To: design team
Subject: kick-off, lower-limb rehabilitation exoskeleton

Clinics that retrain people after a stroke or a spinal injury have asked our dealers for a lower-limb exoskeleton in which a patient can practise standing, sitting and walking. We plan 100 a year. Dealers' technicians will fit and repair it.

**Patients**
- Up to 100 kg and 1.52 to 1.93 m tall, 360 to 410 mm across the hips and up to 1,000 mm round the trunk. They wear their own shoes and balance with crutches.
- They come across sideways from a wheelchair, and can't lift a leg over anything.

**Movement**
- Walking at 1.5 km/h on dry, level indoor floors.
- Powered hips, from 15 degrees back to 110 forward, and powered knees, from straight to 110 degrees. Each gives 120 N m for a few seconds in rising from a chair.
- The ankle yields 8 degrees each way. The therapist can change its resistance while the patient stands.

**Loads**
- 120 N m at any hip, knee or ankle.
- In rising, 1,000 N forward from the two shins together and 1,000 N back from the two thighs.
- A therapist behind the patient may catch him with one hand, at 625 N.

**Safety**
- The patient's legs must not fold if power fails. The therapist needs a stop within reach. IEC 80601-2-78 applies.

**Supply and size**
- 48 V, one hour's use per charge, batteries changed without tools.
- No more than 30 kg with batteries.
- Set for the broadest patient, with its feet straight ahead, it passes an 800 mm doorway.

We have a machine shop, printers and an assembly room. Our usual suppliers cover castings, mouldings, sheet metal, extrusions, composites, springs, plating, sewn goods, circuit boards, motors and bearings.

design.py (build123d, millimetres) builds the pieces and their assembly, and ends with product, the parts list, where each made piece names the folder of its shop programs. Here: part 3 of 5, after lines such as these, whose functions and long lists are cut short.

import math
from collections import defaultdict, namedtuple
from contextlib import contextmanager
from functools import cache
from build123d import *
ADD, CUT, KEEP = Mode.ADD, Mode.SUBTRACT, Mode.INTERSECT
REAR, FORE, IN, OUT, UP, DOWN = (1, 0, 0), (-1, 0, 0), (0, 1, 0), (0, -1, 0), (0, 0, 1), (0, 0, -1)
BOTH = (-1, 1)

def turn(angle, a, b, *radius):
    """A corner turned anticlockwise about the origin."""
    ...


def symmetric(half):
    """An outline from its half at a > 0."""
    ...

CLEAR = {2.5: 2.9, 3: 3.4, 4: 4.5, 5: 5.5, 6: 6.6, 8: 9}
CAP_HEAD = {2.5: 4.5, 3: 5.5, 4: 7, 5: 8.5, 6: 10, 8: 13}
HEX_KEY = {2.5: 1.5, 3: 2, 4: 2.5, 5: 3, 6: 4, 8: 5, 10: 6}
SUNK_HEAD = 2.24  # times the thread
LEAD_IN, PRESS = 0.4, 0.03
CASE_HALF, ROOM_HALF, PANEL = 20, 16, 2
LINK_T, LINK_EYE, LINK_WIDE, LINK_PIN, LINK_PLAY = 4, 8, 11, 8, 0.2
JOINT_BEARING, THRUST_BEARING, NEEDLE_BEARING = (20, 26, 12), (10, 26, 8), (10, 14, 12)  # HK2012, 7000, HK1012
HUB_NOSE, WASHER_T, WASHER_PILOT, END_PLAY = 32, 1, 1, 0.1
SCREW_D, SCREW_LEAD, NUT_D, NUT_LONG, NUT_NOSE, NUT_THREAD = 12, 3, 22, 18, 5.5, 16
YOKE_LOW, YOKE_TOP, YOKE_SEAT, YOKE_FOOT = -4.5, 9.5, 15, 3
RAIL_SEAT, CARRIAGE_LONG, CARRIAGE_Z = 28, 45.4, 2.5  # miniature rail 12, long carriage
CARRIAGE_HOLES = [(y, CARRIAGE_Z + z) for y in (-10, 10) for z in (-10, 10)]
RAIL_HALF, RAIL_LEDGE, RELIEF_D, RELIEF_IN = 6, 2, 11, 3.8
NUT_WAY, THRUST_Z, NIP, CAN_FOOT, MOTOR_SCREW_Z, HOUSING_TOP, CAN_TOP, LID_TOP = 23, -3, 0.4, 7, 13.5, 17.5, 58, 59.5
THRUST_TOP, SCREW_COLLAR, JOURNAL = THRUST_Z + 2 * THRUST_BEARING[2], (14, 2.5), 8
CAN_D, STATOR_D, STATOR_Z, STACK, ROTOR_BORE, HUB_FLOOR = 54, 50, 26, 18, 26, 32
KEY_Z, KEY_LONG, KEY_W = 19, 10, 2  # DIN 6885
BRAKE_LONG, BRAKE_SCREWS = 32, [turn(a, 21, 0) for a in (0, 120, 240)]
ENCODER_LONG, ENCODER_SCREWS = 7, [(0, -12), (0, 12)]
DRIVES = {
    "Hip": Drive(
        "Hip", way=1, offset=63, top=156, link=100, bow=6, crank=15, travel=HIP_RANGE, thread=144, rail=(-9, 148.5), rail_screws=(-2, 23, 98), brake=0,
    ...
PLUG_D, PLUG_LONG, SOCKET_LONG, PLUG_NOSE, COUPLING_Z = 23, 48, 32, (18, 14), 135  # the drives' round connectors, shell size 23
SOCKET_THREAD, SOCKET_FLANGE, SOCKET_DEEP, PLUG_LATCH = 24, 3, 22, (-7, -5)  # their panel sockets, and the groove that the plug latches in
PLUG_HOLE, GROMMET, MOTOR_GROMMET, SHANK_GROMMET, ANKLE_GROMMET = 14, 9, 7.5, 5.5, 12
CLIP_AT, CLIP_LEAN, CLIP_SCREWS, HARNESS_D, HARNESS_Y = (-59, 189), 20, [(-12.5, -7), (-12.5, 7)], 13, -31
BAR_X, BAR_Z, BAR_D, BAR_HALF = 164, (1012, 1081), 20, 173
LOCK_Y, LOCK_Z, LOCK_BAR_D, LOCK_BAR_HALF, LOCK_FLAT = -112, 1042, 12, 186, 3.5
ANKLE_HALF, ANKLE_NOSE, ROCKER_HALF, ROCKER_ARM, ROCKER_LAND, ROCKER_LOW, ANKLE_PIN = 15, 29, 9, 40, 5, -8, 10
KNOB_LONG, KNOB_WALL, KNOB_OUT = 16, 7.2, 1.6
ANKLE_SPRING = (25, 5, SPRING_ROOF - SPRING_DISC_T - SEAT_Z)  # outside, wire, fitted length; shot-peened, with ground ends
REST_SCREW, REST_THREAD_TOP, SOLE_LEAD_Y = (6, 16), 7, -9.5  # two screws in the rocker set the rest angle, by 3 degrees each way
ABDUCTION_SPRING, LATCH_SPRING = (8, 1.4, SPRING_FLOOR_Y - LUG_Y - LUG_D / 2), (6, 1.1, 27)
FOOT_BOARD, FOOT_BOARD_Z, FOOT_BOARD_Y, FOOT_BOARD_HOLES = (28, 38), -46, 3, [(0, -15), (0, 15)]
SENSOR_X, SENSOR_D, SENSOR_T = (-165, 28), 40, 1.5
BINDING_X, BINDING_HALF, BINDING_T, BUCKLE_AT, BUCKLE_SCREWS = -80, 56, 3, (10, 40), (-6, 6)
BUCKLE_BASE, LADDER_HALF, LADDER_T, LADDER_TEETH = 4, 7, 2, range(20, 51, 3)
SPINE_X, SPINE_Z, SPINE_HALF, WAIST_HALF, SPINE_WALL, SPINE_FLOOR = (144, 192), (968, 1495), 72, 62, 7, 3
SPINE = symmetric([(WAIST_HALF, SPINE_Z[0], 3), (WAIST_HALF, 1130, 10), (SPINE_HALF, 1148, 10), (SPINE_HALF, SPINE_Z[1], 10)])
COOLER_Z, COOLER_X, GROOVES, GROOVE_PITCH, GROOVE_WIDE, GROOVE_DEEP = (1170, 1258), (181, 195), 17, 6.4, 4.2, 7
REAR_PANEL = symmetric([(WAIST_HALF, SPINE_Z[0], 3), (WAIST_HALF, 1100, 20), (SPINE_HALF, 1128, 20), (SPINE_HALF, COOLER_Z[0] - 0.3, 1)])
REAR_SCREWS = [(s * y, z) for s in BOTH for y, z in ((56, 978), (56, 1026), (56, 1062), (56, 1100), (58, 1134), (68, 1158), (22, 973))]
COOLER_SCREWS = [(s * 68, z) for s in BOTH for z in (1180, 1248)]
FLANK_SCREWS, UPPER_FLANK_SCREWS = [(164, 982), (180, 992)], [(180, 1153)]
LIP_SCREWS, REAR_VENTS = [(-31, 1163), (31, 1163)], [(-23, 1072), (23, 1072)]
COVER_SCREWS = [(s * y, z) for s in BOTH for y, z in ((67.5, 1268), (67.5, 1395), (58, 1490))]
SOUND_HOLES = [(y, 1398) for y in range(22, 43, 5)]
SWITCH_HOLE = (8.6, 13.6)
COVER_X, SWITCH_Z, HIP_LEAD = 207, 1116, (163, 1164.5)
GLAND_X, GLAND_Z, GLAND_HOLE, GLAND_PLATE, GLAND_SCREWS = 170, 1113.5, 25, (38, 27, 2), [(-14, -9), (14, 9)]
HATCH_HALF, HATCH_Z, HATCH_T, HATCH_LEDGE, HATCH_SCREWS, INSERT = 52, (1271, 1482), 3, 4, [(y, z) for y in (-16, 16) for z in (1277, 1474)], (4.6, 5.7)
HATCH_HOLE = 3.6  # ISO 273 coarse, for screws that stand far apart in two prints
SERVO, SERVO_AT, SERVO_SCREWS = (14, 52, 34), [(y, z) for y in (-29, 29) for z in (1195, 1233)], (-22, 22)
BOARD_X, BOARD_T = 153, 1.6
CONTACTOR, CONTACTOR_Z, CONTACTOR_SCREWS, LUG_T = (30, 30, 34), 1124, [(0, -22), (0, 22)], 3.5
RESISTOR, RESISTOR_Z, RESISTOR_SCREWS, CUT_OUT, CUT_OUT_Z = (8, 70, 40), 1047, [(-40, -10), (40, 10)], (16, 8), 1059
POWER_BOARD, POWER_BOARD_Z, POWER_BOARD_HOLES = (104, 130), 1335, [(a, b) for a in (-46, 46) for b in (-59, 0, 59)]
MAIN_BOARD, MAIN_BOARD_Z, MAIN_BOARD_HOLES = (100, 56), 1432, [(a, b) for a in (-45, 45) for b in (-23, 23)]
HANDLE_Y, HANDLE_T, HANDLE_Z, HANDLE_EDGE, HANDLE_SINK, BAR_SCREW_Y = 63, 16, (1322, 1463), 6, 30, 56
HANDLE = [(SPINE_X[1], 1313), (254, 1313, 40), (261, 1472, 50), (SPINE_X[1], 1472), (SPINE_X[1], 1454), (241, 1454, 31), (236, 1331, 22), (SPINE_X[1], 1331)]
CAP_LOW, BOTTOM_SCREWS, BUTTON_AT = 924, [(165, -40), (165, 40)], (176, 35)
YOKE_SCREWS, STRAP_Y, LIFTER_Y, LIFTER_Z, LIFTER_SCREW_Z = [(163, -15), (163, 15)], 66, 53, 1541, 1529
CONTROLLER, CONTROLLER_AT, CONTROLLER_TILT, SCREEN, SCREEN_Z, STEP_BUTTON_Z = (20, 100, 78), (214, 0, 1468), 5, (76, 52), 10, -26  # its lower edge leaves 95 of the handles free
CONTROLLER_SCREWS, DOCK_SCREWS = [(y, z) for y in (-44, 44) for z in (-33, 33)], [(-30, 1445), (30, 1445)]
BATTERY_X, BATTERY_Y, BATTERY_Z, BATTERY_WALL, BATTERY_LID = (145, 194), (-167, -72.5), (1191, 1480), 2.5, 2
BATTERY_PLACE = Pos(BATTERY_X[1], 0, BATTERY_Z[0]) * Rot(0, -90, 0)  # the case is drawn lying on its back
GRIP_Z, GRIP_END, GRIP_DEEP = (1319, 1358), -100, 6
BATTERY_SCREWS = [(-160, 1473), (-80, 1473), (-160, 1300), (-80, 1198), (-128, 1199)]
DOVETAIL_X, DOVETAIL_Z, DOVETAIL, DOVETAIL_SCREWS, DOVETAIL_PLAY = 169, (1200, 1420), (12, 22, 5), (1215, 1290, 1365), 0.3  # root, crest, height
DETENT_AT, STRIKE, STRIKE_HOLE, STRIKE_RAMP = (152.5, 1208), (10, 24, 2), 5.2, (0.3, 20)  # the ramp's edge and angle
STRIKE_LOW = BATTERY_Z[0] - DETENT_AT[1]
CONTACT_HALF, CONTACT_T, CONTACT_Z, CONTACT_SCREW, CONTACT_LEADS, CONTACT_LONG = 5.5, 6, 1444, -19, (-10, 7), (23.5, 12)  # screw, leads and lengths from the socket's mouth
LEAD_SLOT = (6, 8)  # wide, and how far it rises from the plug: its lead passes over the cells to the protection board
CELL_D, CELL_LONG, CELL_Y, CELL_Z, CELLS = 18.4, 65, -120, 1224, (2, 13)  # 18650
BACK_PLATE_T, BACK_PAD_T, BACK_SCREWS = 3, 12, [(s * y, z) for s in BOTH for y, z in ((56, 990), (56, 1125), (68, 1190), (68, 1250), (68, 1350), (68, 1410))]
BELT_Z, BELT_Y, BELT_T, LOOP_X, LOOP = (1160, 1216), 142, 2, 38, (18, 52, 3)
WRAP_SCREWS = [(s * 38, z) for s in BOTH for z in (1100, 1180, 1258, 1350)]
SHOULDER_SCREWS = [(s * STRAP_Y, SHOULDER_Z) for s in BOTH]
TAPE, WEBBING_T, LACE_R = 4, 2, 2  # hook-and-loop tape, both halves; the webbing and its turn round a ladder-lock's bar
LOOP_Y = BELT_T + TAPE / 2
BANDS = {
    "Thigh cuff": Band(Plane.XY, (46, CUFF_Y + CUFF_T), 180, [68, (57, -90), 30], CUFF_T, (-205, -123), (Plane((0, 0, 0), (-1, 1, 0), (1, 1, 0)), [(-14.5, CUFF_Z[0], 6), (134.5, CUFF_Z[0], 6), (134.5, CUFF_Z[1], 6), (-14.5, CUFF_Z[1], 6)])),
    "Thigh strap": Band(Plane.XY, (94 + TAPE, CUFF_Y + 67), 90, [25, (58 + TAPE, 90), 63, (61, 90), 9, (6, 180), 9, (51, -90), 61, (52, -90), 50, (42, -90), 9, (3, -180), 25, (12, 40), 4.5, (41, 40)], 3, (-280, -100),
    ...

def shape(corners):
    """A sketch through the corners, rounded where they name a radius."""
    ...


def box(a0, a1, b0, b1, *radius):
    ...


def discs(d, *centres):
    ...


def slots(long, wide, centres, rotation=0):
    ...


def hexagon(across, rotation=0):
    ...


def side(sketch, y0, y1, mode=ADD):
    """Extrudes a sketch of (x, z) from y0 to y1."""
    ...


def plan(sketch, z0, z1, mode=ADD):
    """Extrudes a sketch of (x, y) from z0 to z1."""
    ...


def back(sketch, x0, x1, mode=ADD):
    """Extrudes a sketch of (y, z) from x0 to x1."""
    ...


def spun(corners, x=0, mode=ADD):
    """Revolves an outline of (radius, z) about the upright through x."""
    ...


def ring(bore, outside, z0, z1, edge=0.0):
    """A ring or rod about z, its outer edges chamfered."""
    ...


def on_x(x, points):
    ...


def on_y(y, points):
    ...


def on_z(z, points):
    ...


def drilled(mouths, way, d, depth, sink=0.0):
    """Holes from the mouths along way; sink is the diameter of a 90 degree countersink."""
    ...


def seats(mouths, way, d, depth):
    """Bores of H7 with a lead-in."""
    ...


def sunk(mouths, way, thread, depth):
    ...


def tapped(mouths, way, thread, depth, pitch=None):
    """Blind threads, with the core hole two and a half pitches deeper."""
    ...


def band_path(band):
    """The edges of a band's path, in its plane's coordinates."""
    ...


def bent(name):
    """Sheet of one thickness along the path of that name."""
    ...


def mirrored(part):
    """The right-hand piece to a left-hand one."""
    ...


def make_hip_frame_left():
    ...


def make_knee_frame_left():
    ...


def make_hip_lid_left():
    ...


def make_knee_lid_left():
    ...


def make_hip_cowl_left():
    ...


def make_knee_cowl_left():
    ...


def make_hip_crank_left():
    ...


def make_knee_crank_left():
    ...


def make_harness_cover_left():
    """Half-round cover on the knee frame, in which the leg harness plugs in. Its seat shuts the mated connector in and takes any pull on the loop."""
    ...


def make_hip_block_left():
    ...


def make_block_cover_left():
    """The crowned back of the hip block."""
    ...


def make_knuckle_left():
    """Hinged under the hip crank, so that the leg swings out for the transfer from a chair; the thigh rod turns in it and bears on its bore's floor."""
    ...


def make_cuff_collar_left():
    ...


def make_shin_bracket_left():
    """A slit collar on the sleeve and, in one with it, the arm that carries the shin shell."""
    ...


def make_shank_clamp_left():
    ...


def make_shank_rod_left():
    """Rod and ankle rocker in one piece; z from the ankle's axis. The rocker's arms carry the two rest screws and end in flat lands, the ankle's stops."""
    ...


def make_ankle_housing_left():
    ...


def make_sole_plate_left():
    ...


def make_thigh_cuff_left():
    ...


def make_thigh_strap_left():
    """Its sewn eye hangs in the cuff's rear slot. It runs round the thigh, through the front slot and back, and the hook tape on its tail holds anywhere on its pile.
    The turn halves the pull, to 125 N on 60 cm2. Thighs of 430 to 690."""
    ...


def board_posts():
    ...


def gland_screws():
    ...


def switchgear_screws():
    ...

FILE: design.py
@cache
def make_spine():
    """A tub, open to the rear, that carries the width bars, boards, batteries and handles."""
    (front, rear), (low, top), wall = SPINE_X, SPINE_Z, SPINE_HALF - SPINE_WALL
    bosses = [corner for z in HANDLE_Z for corner in ((wall, z - 16, 6.5), (55, z - 8, 3), (55, z + 8, 3), (wall, z + 16, 6.5))][:-2]
    room = symmetric([(50, low + 10, 8.5), (50, 1134, 10), (wall, 1156, 10), *bosses, (55, top - 5, 8.5)])
    with BuildPart() as spine:
        back(shape(SPINE), front, rear)
        back(shape(room), front + SPINE_FLOOR, rear, CUT)
        drilled(on_x(front + SPINE_FLOOR, board_posts() + switchgear_screws()), FORE, 3, SPINE_FLOOR)
        drilled(on_x(front, WRAP_SCREWS), REAR, 4, SPINE_FLOOR)
        tapped(on_x(front, SHOULDER_SCREWS), REAR, 4, 8)
        tapped(on_x(rear, REAR_SCREWS + COOLER_SCREWS + COVER_SCREWS), FORE, 3, 7)
        tapped(on_x(front, BACK_SCREWS), REAR, 3, 8)
        drilled([(front, s * HANDLE_Y, z) for s in BOTH for z in HANDLE_Z], REAR, CLEAR[6], rear - front)
        drilled([(front, s * HANDLE_Y, z) for s in BOTH for z in HANDLE_Z], REAR, 11, HANDLE_SINK)
        seats([(BAR_X, -WAIST_HALF, z) for z in BAR_Z], IN, BAR_D, 2 * WAIST_HALF)
        for s in BOTH:
            drilled([(BAR_X, s * WAIST_HALF, LOCK_Z)], (0, -s, 0), LOCK_BAR_D + 0.1, 14)
            drilled([(rear, s * BAR_SCREW_Y, z) for z in (*BAR_Z, LOCK_Z)], FORE, 6, rear - BAR_X)
            drilled([(GLAND_X, s * WAIST_HALF, GLAND_Z)], (0, -s, 0), GLAND_HOLE, 14)
            drilled(on_y(s * SPINE_HALF, [HIP_LEAD]), (0, -s, 0), SOCKET_THREAD, 14)
            drilled([(DOVETAIL_X, s * SPINE_HALF, CONTACT_Z + CONTACT_LEADS[0])], (0, -s, 0), 7.5, 10)
            drilled([(DOVETAIL_X, s * SPINE_HALF, CONTACT_Z + CONTACT_SCREW)], (0, -s, 0), 3, SPINE_WALL)
            drilled([(DOVETAIL_X, s * SPINE_HALF, z) for z in DOVETAIL_SCREWS], (0, -s, 0), 4, SPINE_WALL)
            drilled(on_y(s * SPINE_HALF, [DETENT_AT]), (0, -s, 0), 10, SPINE_WALL)
            tapped(on_y(s * WAIST_HALF, FLANK_SCREWS + gland_screws()) + on_y(s * SPINE_HALF, UPPER_FLANK_SCREWS), (0, -s, 0), 3, 7)
        drilled(on_z(low, BOTTOM_SCREWS), UP, 4, 10)
        drilled(on_z(top, YOKE_SCREWS), DOWN, 4, 5)
        drilled(on_z(top, [BUTTON_AT]), DOWN, 16, 5)
        drilled([(BUTTON_AT[0], -BUTTON_AT[1], top)], DOWN, GROMMET, 5)  # the controller's cord
    return spine.part


@cache
def make_gland_plate():
    """Stays on the harness with its grommet. The hole behind it passes the harness's plugs for the servo drive."""
    wide, high, thick = GLAND_PLATE
    with BuildPart() as plate:
        side(box(-wide / 2, wide / 2, -high / 2, high / 2, 3), -thick / 2, thick / 2)
        drilled([(0, -thick / 2, 0)], IN, 20, thick)
        drilled(on_y(-thick / 2, GLAND_SCREWS), IN, CLEAR[3], thick)
    return plate.part


@cache
def make_rear_panel():
    wide, high = SWITCH_HOLE
    with BuildPart() as panel:
        back(shape(REAR_PANEL), SPINE_X[1], SPINE_X[1] + PANEL)
        back(box(-wide / 2, wide / 2, SWITCH_Z - high / 2, SWITCH_Z + high / 2), SPINE_X[1], SPINE_X[1] + PANEL, CUT)
        drilled(on_x(SPINE_X[1], REAR_SCREWS + LIP_SCREWS + REAR_VENTS), REAR, CLEAR[3], PANEL)
    return panel.part


@cache
def make_cooling_panel():
    """Ribbed outside; the four servo drives are screwed to its inside."""
    (inner, outer), (low, top) = COOLER_X, COOLER_Z
    with BuildPart() as panel:
        back(box(-SPINE_HALF, SPINE_HALF, low, top, 1), SPINE_X[1], outer)
        back(box(-60, 60, low - 12, top, 1), inner, SPINE_X[1])  # its lip carries the rear panel's top edge
        drilled(on_x(inner, LIP_SCREWS), REAR, 3, SPINE_X[1] - inner)
        back(slots(top - low - 6, GROOVE_WIDE, [((k - (GROOVES - 1) / 2) * GROOVE_PITCH, (low + top) / 2) for k in range(GROOVES)], 90), outer - GROOVE_DEEP, outer, CUT)
        drilled(on_x(outer, COOLER_SCREWS), FORE, CLEAR[3], 3)
        tapped([(inner, y + dy, z) for y, z in SERVO_AT for dy in SERVO_SCREWS], REAR, 2.5, 4.8)
    return panel.part


@cache
def make_electronics_cover():
    rear, low, top, seat = SPINE_X[1], COOLER_Z[1] + 0.4, SPINE_Z[1], COVER_X - HATCH_T

    def section(x, less, rise):
        return (Plane.YZ.offset(x) * shape(symmetric([(SPINE_HALF - less, low + less + rise, 3 + rise), (SPINE_HALF - less, top - less, 10)]))).face()

    with BuildPart() as cover:
        loft([section(rear, 0, 0), section(rear + 5, 0, 0), section(COVER_X, 8, 2)], ruled=True)
        loft([section(rear, 8, 0), section(seat - 2.5, 10, 2)], mode=CUT)
        back(hatch_outline(-HATCH_LEDGE), rear, seat, CUT)
        for y, z in HATCH_SCREWS:
            wall, tip = (low + 8, z + 5.5) if z < sum(HATCH_Z) / 2 else (top - 8, z - 5.5)
            back(shape([(y - 5.5, wall), (y + 5.5, wall), (y + 5.5, tip, 5), (y - 5.5, tip, 5)]), seat - 9, seat)
        back(hatch_outline(0.4), seat, COVER_X, CUT)
        drilled(on_x(seat, HATCH_SCREWS), FORE, INSERT[0], 9, INSERT[0] + 2 * LEAD_IN)
        for s in BOTH:
            for z in HANDLE_Z:
                back(box(s * (HANDLE_Y - HANDLE_T / 2 - 0.4), s * (SPINE_HALF + 5), z - 9.4, z + 9.4, 3), rear, COVER_X, CUT)
        drilled(on_x(rear, COVER_SCREWS), REAR, CLEAR[3], 4)
        for y, z in COVER_SCREWS:  # each head lies in a notch that opens to the nearest edge
            way = 90 if z > top - 10 else 0 if y > 0 else 180
            back(Pos(y, z) * slots(18.4, 6.4, [turn(way, 6, 0)], way), rear + 4, COVER_X, CUT)
    return cover.part


def hatch_outline(more):
    return box(-HATCH_HALF - more, HATCH_HALF + more, HATCH_Z[0] - more, HATCH_Z[1] + more, 7 + more)


@cache
def make_service_hatch():
    """The cover's middle. It comes out between the handles, with the dock on it, and lays fuses, service port and board plugs free."""
    with BuildPart() as hatch:
        back(hatch_outline(0), COVER_X - HATCH_T, COVER_X)
        back(discs(9, *DOCK_SCREWS), COVER_X - 9, COVER_X - 2)
        drilled(on_x(COVER_X, HATCH_SCREWS), FORE, HATCH_HOLE, HATCH_T)
        drilled(on_x(COVER_X, SOUND_HOLES), FORE, 3, HATCH_T)
        drilled(on_x(COVER_X, DOCK_SCREWS), FORE, 2.3, 9)
    return hatch.part


@cache
def make_handle():
    with BuildPart() as handle:
        side(shape(HANDLE), -HANDLE_T / 2, HANDLE_T / 2)
        fillet([e for face in handle.faces().filter_by(Axis.Y) for e in face.edges() if e.center().X > SPINE_X[1] + 0.1], HANDLE_EDGE)
        tapped([(SPINE_X[1], 0, z) for z in HANDLE_Z], REAR, 6, 14)
    return handle.part


@cache
def make_bottom_cap():
    (front, rear), top = SPINE_X, SPINE_Z[0]

    def section(z, half, x1, less):
        return (Plane.XY.offset(z) * box(front + 0.4 + less, x1 - less, less - half, half - less, 6 - less)).face()

    with BuildPart() as cap:
        loft([section(top, WAIST_HALF, rear + PANEL, 0), section(CAP_LOW, 50, rear - 8, 0)])
        fillet(cap.edges().group_by(Axis.Z)[0], 4)
        loft([section(top, WAIST_HALF, rear + PANEL, 2.5), section(CAP_LOW + 3, 50.5, rear - 7.5, 2.5)], mode=CUT)
        plan(discs(12, *BOTTOM_SCREWS), CAP_LOW + 1, top)
        drilled(on_z(top, BOTTOM_SCREWS), DOWN, CLEAR[4], 4)
        drilled(on_z(top - 4, BOTTOM_SCREWS), DOWN, 8, top - CAP_LOW)
    return cap.part


@cache
def make_strap_yoke():
    with BuildPart() as yoke:
        bent("Strap yoke")
        drilled(on_z(SPINE_Z[1], YOKE_SCREWS), UP, CLEAR[4], 3)
        back(slots(29, 4, [(s * LIFTER_Y, LIFTER_Z) for s in BOTH]), SPINE_X[0], SPINE_X[0] + 3, CUT)
        drilled([(SPINE_X[0], s * LIFTER_Y, LIFTER_SCREW_Z) for s in BOTH], REAR, 4, 3)
    return yoke.part


def controller_place():
    return Pos(CONTROLLER_AT) * Rot(0, -CONTROLLER_TILT, 0)


@cache
def make_controller_dock():
    """A wedge with a ledge and two lips, from which the controller lifts out."""
    deep, wide, high = CONTROLLER
    with BuildPart() as cradle:
        back(box(-wide / 2 - 3, wide / 2 + 3, -high / 2 - 3, high / 2 - 16, 10), -30, 0)
        back(shape(symmetric([(wide / 2 + 3, -high / 2 - 3, 10), (wide / 2 + 3, -high / 2 + 26, 1)])), 0, deep + 3)
        back(box(-wide / 2 - 0.4, wide / 2 + 0.4, -high / 2, high, 6), 0, deep + 0.4, CUT)
        back(box(-wide / 2 + 8, wide / 2 - 8, -high / 2 + 5, high, 6), 0, deep + 3, CUT)
    with BuildPart() as dock:
        add(controller_place() * cradle.part)
        back(box(-wide, wide, 1300, 1600), COVER_X - 50, COVER_X, CUT)
        back(box(-22, 22, 1436, 1480, 6), COVER_X, COVER_X + 22, CUT)
        drilled(on_x(COVER_X, DOCK_SCREWS), REAR, CLEAR[3], 3)
        drilled(on_x(COVER_X + 3, DOCK_SCREWS), REAR, 7, 15)
    return dock.part


@cache
def make_controller_case():
    deep, wide, high = CONTROLLER
    with BuildPart() as case:
        back(box(-wide / 2, wide / 2, -high / 2, high / 2, 8), 2, deep)
        fillet(case.edges().group_by(Axis.X)[-1], 3)
        back(box(2.5 - wide / 2, wide / 2 - 2.5, 2.5 - high / 2, high / 2 - 2.5, 5.5), 2, deep - 2.5, CUT)
        back(discs(8, *CONTROLLER_SCREWS), 2, deep - 2)
        back(box(-SCREEN[0] / 2 + 3, SCREEN[0] / 2 - 3, SCREEN_Z - SCREEN[1] / 2 + 3, SCREEN_Z + SCREEN[1] / 2 - 3, 1.5), 2, deep, CUT)
        drilled([(deep, 0, STEP_BUTTON_Z)], FORE, 12, 3)
        drilled(on_x(2, CONTROLLER_SCREWS), REAR, 2.3, 10)
        drilled([(9, -25, high / 2)], DOWN, 5.5, 3)
    return case.part


@cache
def make_controller_back():
    _, wide, high = CONTROLLER
    with BuildPart() as lid:
        back(box(-wide / 2, wide / 2, -high / 2, high / 2, 8), 0, 2)
        drilled(on_x(0, CONTROLLER_SCREWS), REAR, 3.1, 2, 5.6)
    return lid.part


def battery_outline(less=0.0, outboard=0.0):
    (y0, y1), (low, top) = BATTERY_Y, BATTERY_Z
    return shape([(y0 + less + outboard, low + less, 42 - less), (y1 - less, low + less, 4 - less), (y1 - less, top - less, 4 - less), (y0 + less + outboard, top - less, 7 - less)])


def dovetail(play):
    """The battery's groove, with its corners relieved."""
    root, crest, high = DOVETAIL
    half = [(root / 2 + play, 0), (crest / 2 + play - 1, high - 1), (crest / 2 + 0.6, high - 1), (crest / 2 + 0.6, high + 0.2)]
    return [(DOVETAIL_X + x, -SPINE_HALF - depth) for x, depth in symmetric(half)]


@cache
def make_battery_case_left():
    """Open to the front. It slides down the dovetail until the groove's end stands on the rail; the plug carries none of its weight."""
    front, rear, wall, face, low = BATTERY_X[0] + BATTERY_LID, BATTERY_X[1], BATTERY_WALL, BATTERY_Y[1], BATTERY_Z[0]

    def grip(x, less):
        return (Plane.YZ.offset(x) * box(BATTERY_Y[0] - 10, GRIP_END - less, GRIP_Z[0] + less, GRIP_Z[1] - less, 2)).face()

    def body(rows):
        return [(Plane.YZ.offset(x) * battery_outline(less, more)).face() for x, less, more in rows]

    with BuildPart() as room:
        loft(body([(front, wall, 0), (rear - 10, wall, 0), (rear - wall, wall, 6)]), ruled=True)
        loft([grip(rear - GRIP_DEEP - wall, GRIP_DEEP - 1), grip(rear, -wall - 1)], mode=CUT)
        back(box(BATTERY_Y[1] - 9, BATTERY_Y[1], *BATTERY_Z), front, rear, CUT)
        back(discs(10, *BATTERY_SCREWS), front, rear, CUT)
    with BuildPart() as case:
        loft(body([(front, 0, 0), (rear - 9, 0, 0), (rear - 1.5, 0, 6), (rear, 1.5, 6)]), ruled=True)
        loft([grip(rear - GRIP_DEEP, GRIP_DEEP), grip(rear + 1, -1)], mode=CUT)
        add(room.part, mode=CUT)
        plan(shape(dovetail(DOVETAIL_PLAY)), low, DOVETAIL_Z[1], CUT)
        for half, deep, top in ((8, 1.5, DOVETAIL_Z[1]), (CONTACT_HALF + 0.7, CONTACT_T, CONTACT_Z + 0.5), (CONTACT_HALF + 0.1, CONTACT_T - 1, CONTACT_Z + CONTACT_LONG[1])):  # the groove's mouth, the socket's way, the plug's pocket
            side(box(DOVETAIL_X - half, DOVETAIL_X + half, low, top), face - deep, face, CUT)
        side(slots(sum(LEAD_SLOT), LEAD_SLOT[0], [(DOVETAIL_X, CONTACT_Z + CONTACT_LEADS[1] + LEAD_SLOT[1] / 2)], 90), face - 10, face - 4, CUT)
        side(box(front, DETENT_AT[0] + STRIKE[0] / 2 + 0.3, low, low + STRIKE[1] + 0.3), face - STRIKE[2], face, CUT)
        drilled(on_x(front, BATTERY_SCREWS), REAR, 2.3, 10)
    with BuildPart() as lying:
        add(BATTERY_PLACE.inverse() * case.part)
    return lying.part


@cache
def make_detent_strike():
    """Bonded in the battery case: the detent's ball runs up its ramp and drops into its hole."""
    (wide, long, thick), (edge, angle) = STRIKE, STRIKE_RAMP
    with BuildPart() as strike:
        ramp = (thick - edge) / math.tan(math.radians(angle))
        back(shape([(STRIKE_LOW + y, z) for y, z in ((0, 0), (long, 0), (long, thick), (ramp, thick), (0, edge))]), -wide / 2, wide / 2)
        drilled([(0, 0, 0)], UP, STRIKE_HOLE, thick)
    return strike.part


@cache
def make_battery_lid_left():
    with BuildPart() as lid:
        back(battery_outline(), BATTERY_X[0], BATTERY_X[0] + BATTERY_LID)
        drilled(on_x(BATTERY_X[0], BATTERY_SCREWS), REAR, 3.1, BATTERY_LID, 5.6)
    return lid.part


@cache
def make_battery_rail():
    root, crest, high = DOVETAIL
    with BuildPart() as rail:
        plan(shape([(0, -root / 2), (high, -crest / 2), (high, crest / 2), (0, root / 2)]), *DOVETAIL_Z)
        sunk([(high, 0, z) for z in DOVETAIL_SCREWS], FORE, 4, high)
    return rail.part


def board(size, holes, d):
    with BuildPart() as card:
        plan(box(-size[0] / 2, size[0] / 2, -size[1] / 2, size[1] / 2), 0, BOARD_T)
        drilled(on_z(0, holes), UP, d, BOARD_T)
    return card.part


@cache
def make_power_board():
    return board(POWER_BOARD, POWER_BOARD_HOLES, 3.2)


@cache
def make_main_board():
    return board(MAIN_BOARD, MAIN_BOARD_HOLES, 3.2)


@cache
def make_foot_board():
    return board(FOOT_BOARD, FOOT_BOARD_HOLES, 2.7)


# ================================================================ right-hand pieces
@cache
def make_hip_frame_right():
    return mirrored(make_hip_frame_left())


@cache
def make_knee_frame_right():
    return mirrored(make_knee_frame_left())


@cache
def make_hip_lid_right():
    return mirrored(make_hip_lid_left())


@cache
def make_knee_lid_right():
    return mirrored(make_knee_lid_left())


@cache
def make_hip_cowl_right():
    return mirrored(make_hip_cowl_left())


@cache
def make_knee_cowl_right():
    return mirrored(make_knee_cowl_left())


@cache
def make_hip_crank_right():
    return mirrored(make_hip_crank_left())


@cache
def make_knee_crank_right():
    return mirrored(make_knee_crank_left())


@cache
def make_harness_cover_right():
    return mirrored(make_harness_cover_left())


@cache
def make_hip_block_right():
    return mirrored(make_hip_block_left())


@cache
def make_block_cover_right():
    return mirrored(make_block_cover_left())


@cache
def make_knuckle_right():
    return mirrored(make_knuckle_left())


@cache
def make_cuff_collar_right():
    return mirrored(make_cuff_collar_left())


@cache
def make_shank_clamp_right():
    return mirrored(make_shank_clamp_left())


@cache
def make_shank_rod_right():
    return mirrored(make_shank_rod_left())


@cache
def make_ankle_housing_right():
    return mirrored(make_ankle_housing_left())


@cache
def make_sole_plate_right():
    return mirrored(make_sole_plate_left())


@cache
def make_thigh_cuff_right():
    return mirrored(make_thigh_cuff_left())


@cache
def make_shin_bracket_right():
    return mirrored(make_shin_bracket_left())


@cache
def make_thigh_strap_right():
    return mirrored(make_thigh_strap_left())


@cache
def make_battery_case_right():
    return mirrored(make_battery_case_left())


@cache
def make_battery_lid_right():
    return mirrored(make_battery_lid_left())


# ================================================================ bought parts
def shank_of(d, length):
    spun([(0, -length), (0.38 * d, -length), (d / 2, 0.12 * d - length), (d / 2, 0), (0, 0)])


@cache
def make_cap_screw(d, length):  # ISO 4762
    with BuildPart() as screw:
        shank_of(d, length)
        spun([(0, 0), (CAP_HEAD[d] / 2, 0), (CAP_HEAD[d] / 2, 0.9 * d), (0.45 * CAP_HEAD[d], d), (0, d)])
        plan(hexagon(0.8 * d), 0.45 * d, d, CUT)
    return screw.part


@cache
def make_button_screw(d, length):  # ISO 7380
    with BuildPart() as screw:
        shank_of(d, length)
        spun([(0, 0), (0.94 * d, 0), (0.94 * d, 0.1 * d), (0.7 * d, 0.4 * d, 0.8 * d), (0.4 * d, 0.55 * d), (0, 0.55 * d)])
        plan(hexagon(HEX_KEY[d]), 0.2 * d, d, CUT)
    return screw.part


@cache
def make_countersunk_screw(d, length):  # ISO 10642
    with BuildPart() as screw:
        shank_of(d, length)
        spun([(0, -SUNK_HEAD * d / 2), (SUNK_HEAD * d / 2, 0), (0, 0)])
        plan(hexagon(HEX_KEY[d]), -0.44 * d, 0, CUT)
    return screw.part


@cache
def make_set_screw(d, length):  # ISO 4026
    with BuildPart() as screw:
        shank_of(d, length)
        plan(hexagon(d / 2), -d / 2, 0, CUT)
    return screw.part


@cache
def make_tapping_screw(d, length):
    with BuildPart() as screw:
        spun([(0, -length), (0.3, -length), (d / 2, 0.8 * d - length), (d / 2, 0), (0.95 * d, 0), (0.95 * d, 1.4), (0.62 * d, 2.4), (0, 2.4)])
        plan(hexagon(2), 1.1, 3, CUT)
    return screw.part


@cache
def make_lid_screw():
    with BuildPart() as screw:
        spun([(0, -9.5), (0.3, -9.5), (1.45, -7.2), (1.45, -1.35), (2.8, 0), (0, 0)])
        plan(hexagon(2), -1, 0, CUT)
    return screw.part


def nut(d, across, high):
    with BuildPart() as part:
        plan(hexagon(across), 0, high)
        drilled([(0, 0, 0)], UP, d, high)
    return part.part


@cache
def make_locknut():
    return nut(8, 13, 4)


@cache
def make_shin_nut():
    return nut(4, 7, 5)


@cache
def sleeve(bore, outside, length, edge=0.0):
    """A plain ring, pin or fitted spring, standing on z = 0."""
    with BuildPart() as part:
        ring(bore, outside, 0, length, edge)
    return part.part


def coil(spring):
    outside, wire, fitted = spring
    return sleeve(outside - 2 * wire, outside, fitted)


def make_ankle_spring():
    return coil(ANKLE_SPRING)


def make_abduction_spring():
    return coil(ABDUCTION_SPRING)


def make_latch_spring():
    return coil(LATCH_SPRING)


def make_thrust_bearing_inner():
    return sleeve(THRUST_BEARING[0], 15.5, THRUST_BEARING[2])


def make_thrust_bearing_outer():
    return sleeve(15.7, *THRUST_BEARING[1:], 0.3)


@cache
def make_needle_cup(size):  # DIN 618
    bore, outside, long = size
    wall = (outside - bore) / 8
    with BuildPart() as cup:
        ring(bore + 0.6, outside, 0, long, 0.4)  # the lips keep the cage in
        plan(discs(outside - 2 * wall), wall, long - wall, CUT)
    return cup.part


@cache
def make_needle_cage(size):
    bore, outside, long = size
    wall, needle = (outside - bore) / 8, (outside - bore) * 3 / 8
    with BuildPart() as cage:
        ring(bore + 0.6 * needle, bore + 1.5 * needle, wall + 0.1, long - wall - 0.1)
        with Locations((0, 0, long / 2)), PolarLocations((bore + needle) / 2, 18):
            Cylinder(needle / 2 - 0.01, long - 2 * wall - 1.2)
    return cage.part


def make_link_bush():
    return sleeve(LINK_PIN, LINK_PIN + 2, LINK_T, 0.2)


def make_ankle_bush():
    return sleeve(ANKLE_PIN + 0.04, ANKLE_PIN + 2, 15, 0.3)


def make_dowel(d, length):
    return sleeve(0, d, length, 0.08 * d)


@cache
def flanged(bore, outside, length, flange, thick):
    """A bush with its flange below z = 0."""
    with BuildPart() as bush:
        ring(bore, outside, 0, length)
        ring(bore, flange, -thick, 0)
    return bush.part


ABDUCTION_BORE = 20  # shaft diameter
ABDUCTION_OD = 23  # housing bore
ABDUCTION_L = 11.5  # length in all, flange included
ABDUCTION_FLANGE = 30  # flange diameter
ABDUCTION_WALL = 1.5  # wall and flange thickness
ABDUCTION_CH = 0.6  # length of the 20 degree lead-in outside


def make_abduction_bush():
    lead = ABDUCTION_CH * math.tan(math.radians(20))
    with BuildPart() as bush:
        with Locations((0, 0, ABDUCTION_WALL - ABDUCTION_L)):
            Cylinder(ABDUCTION_OD / 2, ABDUCTION_L, align=(Align.CENTER, Align.CENTER, Align.MIN))
        chamfer(bush.edges().filter_by(GeomType.CIRCLE).sort_by(Axis.Z)[0], ABDUCTION_CH, lead, reference=bush.faces().filter_by(GeomType.CYLINDER)[0])
        Cylinder(ABDUCTION_FLANGE / 2, ABDUCTION_WALL, align=(Align.CENTER, Align.CENTER, Align.MIN))
        Cylinder(ABDUCTION_BORE / 2, 3 * ABDUCTION_L, mode=Mode.SUBTRACT)
        fillet(bush.edges().filter_by(GeomType.CIRCLE).group_by(Axis.Z)[-1].sort_by(SortBy.RADIUS)[0], 0.9 * ABDUCTION_WALL)  # the bend
        with Locations((0, -ABDUCTION_FLANGE / 2, 0)):
            Box(0.1 + 0.008 * ABDUCTION_OD, ABDUCTION_FLANGE, 3 * ABDUCTION_L, mode=Mode.SUBTRACT)  # the joint
    return bush.part


def make_harness_grommet():
    return flanged(HARNESS_D + 0.5, 20, 10, 24, 3)


def make_lead_grommet():
    return flanged(6.2, GROMMET, SPINE_WALL, 12, 1.5)


def make_motor_grommet():
    return flanged(6.2, MOTOR_GROMMET, 2.6, 9.5, 0.8)


def make_shank_grommet():
    return flanged(3.4, SHANK_GROMMET, 10, 8, 1)


def make_ankle_grommet():
    """Lines the hole under the rocker, flush with its floor; the lead's plug passes through it"""
    with BuildPart() as grommet:
        ring(ANKLE_GROMMET - 2, ANKLE_GROMMET, 0, 8)
    return grommet.part


def ball_screw(drive):
    """z from the frame's top; the thrust bearings stand on its collar."""
    with BuildPart() as screw:
        ring(0, SCREW_D, -drive.thread, THRUST_Z)
        ring(0, SCREW_COLLAR[0], THRUST_Z - SCREW_COLLAR[1], THRUST_Z)
        ring(0, THRUST_BEARING[0], THRUST_Z, THRUST_TOP - 0.5)
        ring(0, JOURNAL, 0, HUB_FLOOR + 6)
        ring(0, 6, HUB_FLOOR, LID_TOP + drive.brake + ENCODER_LONG - 1, 0.4)
        back(slots(KEY_LONG, KEY_W, [(0, KEY_Z + KEY_LONG / 2)], 90), JOURNAL / 2 - 1.2, 6, CUT)
        side(box(2.5, 4, LID_TOP - 4, 200), -3, 3, CUT)  # the flat that drives brake and encoder
    return screw.part


@cache
def make_hip_ball_screw():
    return ball_screw(DRIVES["Hip"])


@cache
def make_knee_ball_screw():
    return ball_screw(DRIVES["Knee"])


@cache
def make_ball_nut():
    with BuildPart() as part:
        ring(SCREW_D + 0.4, NUT_THREAD, -NUT_NOSE, 0)
        ring(SCREW_D + 0.4, NUT_D, 0, NUT_LONG, 0.5)
    return part.part


@cache
def make_rotor_key():
    with BuildPart() as key:
        back(slots(KEY_LONG, KEY_W, [(0, KEY_LONG / 2)], 90), 0, KEY_W)
    return key.part


def rail_section(play=0.0):
    """Miniature rail 12; its foot lies on x = 0 and its head toward -x."""
    half = [(x, RAIL_HALF - groove + play) for x, groove in ((play, 0), (-3.6, 0), (-4.6, 1), (-5.4, 1), (-6.4, 0), (-8 - play, 0))]
    return shape(half + [(x, -y) for x, y in half[::-1]])


def rail(drive):
    with BuildPart() as bar:
        plan(rail_section(), *drive.rail)
        drilled([(0, 0, z) for z in drive.rail_screws], FORE, 4, 7)
    return bar.part


@cache
def make_hip_rail():
    return rail(DRIVES["Hip"])


@cache
def make_knee_rail():
    return rail(DRIVES["Knee"])


@cache
def make_carriage():
    top = YOKE_SEAT - RAIL_SEAT
    with BuildPart() as block:
        plan(box(top, -3, -13.5, 13.5), CARRIAGE_Z - 16.2, CARRIAGE_Z + 16.2)
        plan(box(top + 0.5, -3, -13, 13), CARRIAGE_Z - CARRIAGE_LONG / 2, CARRIAGE_Z + CARRIAGE_LONG / 2)
        plan(rail_section(0.1), -30, 30, CUT)
        drilled(on_x(top, CARRIAGE_HOLES), REAR, 3, 3.5)
    return block.part

@cache
def make_stator():
    with BuildPart() as stator:
        ring(35, STATOR_D, 0, STACK)
        ring(37.6, STATOR_D - 3.2, -4, STACK + 4, 1.2)  # end windings
        with PolarLocations(17.5, 18):
            Box(2.4, 1.2, STACK, align=(Align.CENTER, Align.CENTER, Align.MIN), mode=CUT)
    return stator.part


def make_rotor():
    return sleeve(ROTOR_BORE, 33.8, STACK + 4)


@cache
def make_brake_body():
    with BuildPart() as brake:
        ring(11, STATOR_D, 0, BRAKE_LONG, 0.6)
        plan(discs(35), 3, 8, CUT)
        drilled(on_z(0, BRAKE_SCREWS), UP, 3.2, BRAKE_LONG)
        drilled(on_z(BRAKE_LONG, BRAKE_SCREWS), DOWN, 6, 3)
        drilled(on_z(BRAKE_LONG, ENCODER_SCREWS), DOWN, 2.5, 6)
    return brake.part


@cache
def make_brake_disc():
    with BuildPart() as disc:
        ring(6, 10.5, 1, 11)
        ring(6, 34, 3.1, 7.9)
        side(box(2.5, 4, 1, 11), -2, 2)
    return disc.part


@cache
def make_encoder_body():
    with BuildPart() as encoder:
        ring(12, 30, 0, ENCODER_LONG, 0.4)
        drilled(on_z(0, ENCODER_SCREWS), UP, 2.7, ENCODER_LONG)
    return encoder.part


def make_encoder_wheel():
    return sleeve(6 - PRESS, 11.6, ENCODER_LONG - 2)


def make_angle_ring():
    return sleeve(HUB_NOSE + 0.1, 38, 1.5)


def make_angle_reader():
    return sleeve(HUB_NOSE + 1, 38, 4.5)


@cache
def make_grease_nipple():
    with BuildPart() as nipple:
        shank_of(6, 5)
        plan(hexagon(7), 0, 3)
        spun([(0, 3), (2.2, 3), (2.2, 5), (3.3, 7, 1), (2.2, 9.5), (0, 9.5)])
    return nipple.part


@cache
def make_standoff():
    with BuildPart() as post:
        shank_of(3, SPINE_FLOOR)
        plan(hexagon(5.5), 0, 6)
        drilled([(0, 0, 6)], DOWN, 3, 5)
    return post.part


def make_hatch_insert():
    return sleeve(3, *INSERT, 0.2)


def make_board_spacer():
    return sleeve(2.7, 5, 3)


@cache
def make_servo_drive():
    deep, wide, high = SERVO
    with BuildPart() as servo:
        back(box(-wide / 2, wide / 2, -high / 2, high / 2, 2), -2, 0)
        back(box(7 - wide / 2, wide / 2 - 7, -high / 2, high / 2, 1), -deep, -2)
        for s in BOTH:  # keyed sockets for power and for signals
            back(box(-14, 14, s * 8, s * 15), -deep - 5, -deep)
        drilled([(0, y, 0) for y in SERVO_SCREWS], FORE, 2.8, 2)
    return servo.part


def push_button(d, depth):
    with BuildPart() as button:
        ring(0, d, -depth, 0)
        ring(0, d + 2.5, 0, 1.6, 0.4)
        ring(0, d - 3, 1, 3, 0.4)
    return button.part


@cache
def make_stop_button():
    """Its palm cap stands above the docked controller"""
    with BuildPart() as button:
        add(push_button(16, 24))
        spun([(0, 1), (6, 1), (6, 12), (12, 13), (12, 20, 4), (0, 20)])
    return button.part


@cache
def make_main_contactor():
    deep, wide, high = CONTACTOR
    with BuildPart() as contactor:
        back(box(-wide / 2, wide / 2, -high / 2, high / 2, 2), 0, deep)
        back(slots(high + 20, 10, [(0, 0)], 90), 0, LUG_T)
        drilled(on_x(0, CONTACTOR_SCREWS), REAR, CLEAR[3], LUG_T)
    return contactor.part


@cache
def make_brake_resistor():
    deep, wide, high = RESISTOR
    with BuildPart() as resistor:
        side(shape([(0, -high / 2), (deep, -high / 2, 1), (deep, high / 2, 1), (0, high / 2)]), -wide / 2, wide / 2)
        back(box(-wide / 2 - 10, wide / 2 + 10, -high / 2, high / 2, 1), 0, LUG_T)
        drilled(on_x(0, RESISTOR_SCREWS), REAR, CLEAR[3], LUG_T)
    return resistor.part


def make_resistor_cut_out():
    return sleeve(0, *CUT_OUT, 0.5)


@cache
def make_drive_plug():
    """z = 0 is the socket's mouth."""
    nose, deep = PLUG_NOSE
    with BuildPart() as plug:
        ring(0, nose - 0.1, 0.2 - deep, 1, 0.5)
        ring(0, nose + 0.9, *PLUG_LATCH, 0.1)
        ring(0, PLUG_D, 0, PLUG_LONG, 0.5)
    return plug.part


def drive_socket(d, long, flange):
    with BuildPart() as socket:
        ring(0, d, -long, 0, 0.5)
        if flange:
            plan(hexagon(d + 3), -flange, 0)
        drilled([(0, 0, 0)], DOWN, *PLUG_NOSE)
        plan(discs(PLUG_NOSE[0] + 1), *PLUG_LATCH, CUT)
    return socket.part


def make_hip_socket():
    return drive_socket(SOCKET_THREAD, SOCKET_FLANGE + SOCKET_DEEP, SOCKET_FLANGE)


def make_harness_socket():
    return drive_socket(PLUG_D, SOCKET_LONG, 0)


@cache
def make_step_button():
    return push_button(12, 14)


@cache
def make_stop_button_nut():
    return nut(16, 19, 3)


@cache
def make_step_button_nut():
    return nut(12, 14, 2)


@cache
def make_screen():
    with BuildPart() as screen:
        back(box(-SCREEN[0] / 2, SCREEN[0] / 2, -SCREEN[1] / 2, SCREEN[1] / 2), -7, 0)
        back(box(3.3 - SCREEN[0] / 2, SCREEN[0] / 2 - 3.3, 3.3 - SCREEN[1] / 2, SCREEN[1] / 2 - 3.3, 1.5), 0, 2)
    return screen.part


@cache
def make_power_switch():
    wide, high = SWITCH_HOLE
    with BuildPart() as switch:
        back(box(0.15 - wide / 2, wide / 2 - 0.15, 0.15 - high / 2, high / 2 - 0.15), -12, 0)
        back(box(-5.2, 5.2, -7.6, 7.6, 0.8), 0, 1.5)
        side(shape([(1, -5), (4, -5), (2.4, 0, 8), (2, 5), (1, 5)]), -3, 3)
        for s in BOTH:  # spring barbs behind the panel
            side(shape([(-8, s * (high / 2 - 0.5)), (-PANEL, s * (high / 2 + 0.5)), (-PANEL, s * (high / 2 - 0.5))]), -2, 2)
    return switch.part


@cache
def make_cell_block():
    pitch = CELL_D + 0.2
    with BuildPart() as block:
        side(discs(CELL_D, *[((i + 0.5) * pitch, k * pitch) for i in range(CELLS[0]) for k in range(CELLS[1])]), -CELL_LONG / 2, CELL_LONG / 2)
        for s in BOTH:  # holders, with the welded strips
            side(box(0, CELLS[0] * pitch, -pitch / 2, (CELLS[1] - 0.5) * pitch, 5), *sorted((s * (CELL_LONG / 2 - 3), s * (CELL_LONG / 2 + 1))))
    return block.part


@cache
def make_protection_board():
    with BuildPart() as module:
        back(box(-32, 32, -4, 4), 0, 30)
    return module.part


@cache
def make_battery_socket():
    """z = 0 is its mouth. A boss round its leads locates it in the spine's wall."""
    with BuildPart() as socket:
        plan(box(-CONTACT_HALF, CONTACT_HALF, -CONTACT_T / 2, CONTACT_T / 2), -CONTACT_LONG[0], 0)
        side(discs(7.3, (0, CONTACT_LEADS[0])), 0, CONTACT_T / 2 + 4)
        plan(box(-4.1, 4.1, -1.6, 1.6), -6, 0, CUT)
        loft([(Plane.XY.offset(z) * box(-4.1 - more, 4.1 + more, -1.6 - more, 1.6 + more)).face() for z, more in ((-1.5, 0), (0, 0.8))], mode=CUT)
        sunk([(0, -CONTACT_T / 2, CONTACT_SCREW)], IN, 3, CONTACT_T)
    return socket.part


@cache
def make_battery_plug():
    with BuildPart() as plug:
        plan(box(-4, 4, -1.5, 1.5), -5.5, 1)
        chamfer(plug.edges().group_by(Axis.Z)[0], 0.6)
        plan(box(-CONTACT_HALF, CONTACT_HALF, 0.5 - CONTACT_T / 2, CONTACT_T / 2 - 0.5), 0.5, CONTACT_LONG[1])
    return plug.part


@cache
def make_battery_detent():
    with BuildPart() as plunger:
        shank_of(10, 19)
        with Locations((0, 0, -1.5)):
            Sphere(3)
    return plunger.part


def make_load_sensor():
    return sleeve(0, SENSOR_D, SENSOR_T)


@cache
def make_strap_loop():
    wide, high, wire = LOOP
    with BuildPart() as loop:
        side(box(-wide / 2, wide / 2, -high / 2, high / 2, 5), -wire / 2, wire / 2)
        side(box(wire - wide / 2, wide / 2 - wire, wire - high / 2, high / 2 - wire, 2), -wire / 2, wire / 2, CUT)
        fillet([e for face in loop.faces().filter_by(Axis.Y) for e in face.edges()], 1.2)
    return loop.part


@cache
def make_loop_tab():
    """Doubled webbing, sewn round the loop's rear bar."""
    eye, half = (0, LOOP_Y), LOOP[1] / 2 - LOOP[2] - 0.5
    with BuildPart() as tab:
        plan(shape([(22, 0), (22, 2), (8, 2, 4), (1.5, LOOP_Y + 2.9, 2.5), (-2.9, LOOP_Y + 2.9, 2.5), (-2.9, 0, 2.5)]), -half, half)
        plan(discs(LOOP[2] + 0.4, eye), -half, half, CUT)
        add(Pos((LOOP[2] - LOOP[0]) / 2, eye[1]) * make_strap_loop(), mode=CUT)
    return tab.part


@cache
def make_strap_buckle():
    """The origin is on the bar; the lip presses the tail onto the loaded run."""
    half = LACE_R + WEBBING_T
    with BuildPart() as buckle:
        plan(box(-18, 20, -16, 16, 5), -half, half)
        chamfer(buckle.edges().group_by(Axis.Z)[-1], 1.5)
        plan(box(-9, 6.5, -13, 13), -half, half, CUT)
        plan(box(-18, -9, -13, 13), -half, 0.4, CUT)
        plan(slots(26, 3, [(12.5, 0)], 90), -half, half, CUT)
        side(discs(2 * LACE_R - 0.2), -14, 14)
    return buckle.part


@cache
def make_ratchet_buckle():
    """The ladder strap runs down through it, under the lever with its ring; the origin is between its screws, z outward and y along the strap."""
    top = BUCKLE_BASE + LADDER_T + 4
    with BuildPart() as buckle:
        plan(box(-10, 10, -12, 12, 3), 0, top)
        plan(box(-LADDER_HALF - 0.2, LADDER_HALF + 0.2, -12, 12), BUCKLE_BASE, BUCKLE_BASE + LADDER_T + 1, CUT)
        plan(shape(symmetric([(7, 10), (8, 36, 10), (15, 58, 14), (4, 80, 2)])), top - 3, top)
        plan(discs(16, (0, 58)), 0, top, CUT)
        plan(discs(4, *[(0, y) for y in BUCKLE_SCREWS]), 0, BUCKLE_BASE, CUT)
    return buckle.part


@cache
def make_ladder_strap():
    face = (band_path(BANDS["Ladder strap"])[-1] @ 1).X
    with BuildPart() as ladder:
        bent("Ladder strap")
        back(Sketch([shape([(face + 0.2, z - 0.5), (face - 0.8, z + 2), (face + 0.2, z + 2)]).face() for z in LADDER_TEETH]), -LADDER_HALF, LADDER_HALF)
    return ladder.part


@cache
def make_ankle_knob():  # DIN 464
    with BuildPart() as knob:
        shank_of(5, KNOB_LONG)
        ring(0, 10, 0, 8)
        ring(0, 20, 7.5, 11.5, 0.5)
    return knob.part


@cache
def make_rest_screw():
    """z = 0 is the face of its ball."""
    d, long = REST_SCREW
    with BuildPart() as screw:
        spun([(0, 0), (2, 0, 1.4), (2, 1.6), (2.4, 1.6), (d / 2, 2.2), (d / 2, long), (0, long)])
        plan(hexagon(d / 2), long - d / 2, long, CUT)
    return screw.part


def make_wrap_washer():  # ISO 7093
    return sleeve(4.3, 12, 1)


# ================================================================ putting it together
PLACES, BODIES, STEPS = defaultdict(list), defaultdict(list), [[]]
JOINS, JOINTS, STOPS, LOOPS, COUPLES, FOLLOWERS, SPRINGS, MOTORS, CABLES = [], [], [], [], [], [], [], [], []
# Set screws, the screws in the drives, the ball nuts, locknuts and abduction shafts go in with threadlocker; screws that are reset have a nylon patch
SCREWS = {"Cap": ("ISO4762 M", make_cap_screw), "Button": ("ISO7380 M", make_button_screw), "Countersunk": ("ISO10642 M", make_countersunk_screw), "Set": ("ISO4026 M", make_set_screw), "Tapping": ("TAPPING ", make_tapping_screw)}
FASTENERS = {}


def along(point, way, x_dir=None):
    """Places a piece with its z along way."""
    return Location(Plane(point, x_dir=x_dir, z_dir=way))


class Station:
    """A frame on one body in which pieces are placed. Frames are given for the left side; the right side is their mirror image."""

    def __init__(self, body, frame=Location(), hand="left"):
        self.body, self.frame, self.hand = body.format(hand), frame, hand
        self.half_turn = 0 if hand == "left" else 180  # turns over a piece that both sides share

    def on(self, body=None, frame=Location()):
        return Station(body or self.body, self.frame * frame, self.hand)

    def mirror(self, v):
        return [v.X, v.Y if self.hand == "left" else -v.Y, v.Z]

    def point(self, p):
        return self.mirror((self.frame * Pos(p)).position)

    def way(self, v):
        return self.mirror((self.frame * Pos(v)).position - self.frame.position)

    def at(self, *points):
        return [[self.body, self.point(p)] for p in points]

    def put(self, piece, *places, come=UP, travel=60, **joins):
        """One step of the assembly. Joins are given as how=copy. Gives the first copy's name."""
        piece, names = piece.format(self.hand), []
        for place in places or [Location()]:
            plane = Plane(self.frame * place)
            PLACES[piece].append(along(self.mirror(plane.origin), self.mirror(plane.z_dir), self.mirror(plane.x_dir)))
            names.append(f"{piece}-{len(PLACES[piece])}")
        BODIES[self.body] += names
        JOINS.extend([name, other, how] for name in names for how, other in joins.items())
        STEPS[-1].append({"put": names, "from": self.way(come), "travel": travel})
        return names[0]

    def screws(self, kind, d, length, points, way):
        """Screws whose heads look along way."""
        piece = f"{kind} screw {d}x{length}"
        FASTENERS[piece] = {"bought": f"{SCREWS[kind][0]}{d}x{length}", "finish": "stainless steel" if kind == "Cap" or d < 3 else "blackened steel"}
        return self.put(piece, *[along(p, way) for p in points], come=way, travel=length + 6)

    def dowels(self, d, length, points, way, **joins):
        piece = f"Dowel {d}x{length}"
        FASTENERS[piece] = {"bought": f"hardened dowel pin {d} m6 x {length}, steel, ISO 8734", "material": "bearing steel 100Cr6", "finish": "ground steel", "grams": round(0.00617 * d * d * length, 1)}
        return self.put(piece, *[along(p, way) for p in points], come=way, travel=length + 6, **joins)

    @contextmanager
    def group(self, name, come, travel):
        """What is put inside is built aside and comes in as one."""
        name = name.format(self.hand)
        STEPS.append([])
        yield
        steps = STEPS.pop()
        STEPS[-1] += [{"group": name, "steps": steps}, {"put": ["@" + name], "from": self.way(come), "travel": travel}]

    def joint(self, name, kind, moves, at, axis, travel=None, stops=(), **more):
        """A joint from this body to another; stops are the pairs that meet at the ends of its travel."""
        name, sense = name.format(self.hand), -1 if kind == "hinge" and self.hand == "right" else 1
        JOINTS.append({"name": name, "type": kind, "on": self.body, "moves": moves.body, "at": self.point(at), "axis": [sense * v for v in self.way(axis)], **({"range": list(travel)} if travel else {}), **more})
        STOPS.extend({"joint": name, "at": end, "between": list(pair)} for end, pair in zip(travel or (), stops) if pair)
        return name

    def spring(self, piece, other, foot, way, length, come, travel=60):
        copy = self.put(piece, along(foot, way), come=come, travel=travel)
        SPRINGS.append({"copy": copy, "from": self.at(foot)[0], "to": [other.body, self.point(Vector(foot) + Vector(way) * length)]})


def as_one_unit():
    """The last two steps bring the two parts of one bought unit."""
    last = STEPS[-1].pop()
    STEPS[-1][-1]["put"] += last["put"]


def as_threaded():
    """The last step brings a strap that is drawn through a slot or a loop."""
    STEPS[-1][-1] = {"put": STEPS[-1][-1]["put"], "in_place": "threaded"}


def measured_from(pose, travel):
    return [end - pose for end in travel]


def leg_raised(hand):
    """The foot must leave the floor before it can tilt or the leg grow longer."""
    return {f"{hand} hip": 60}
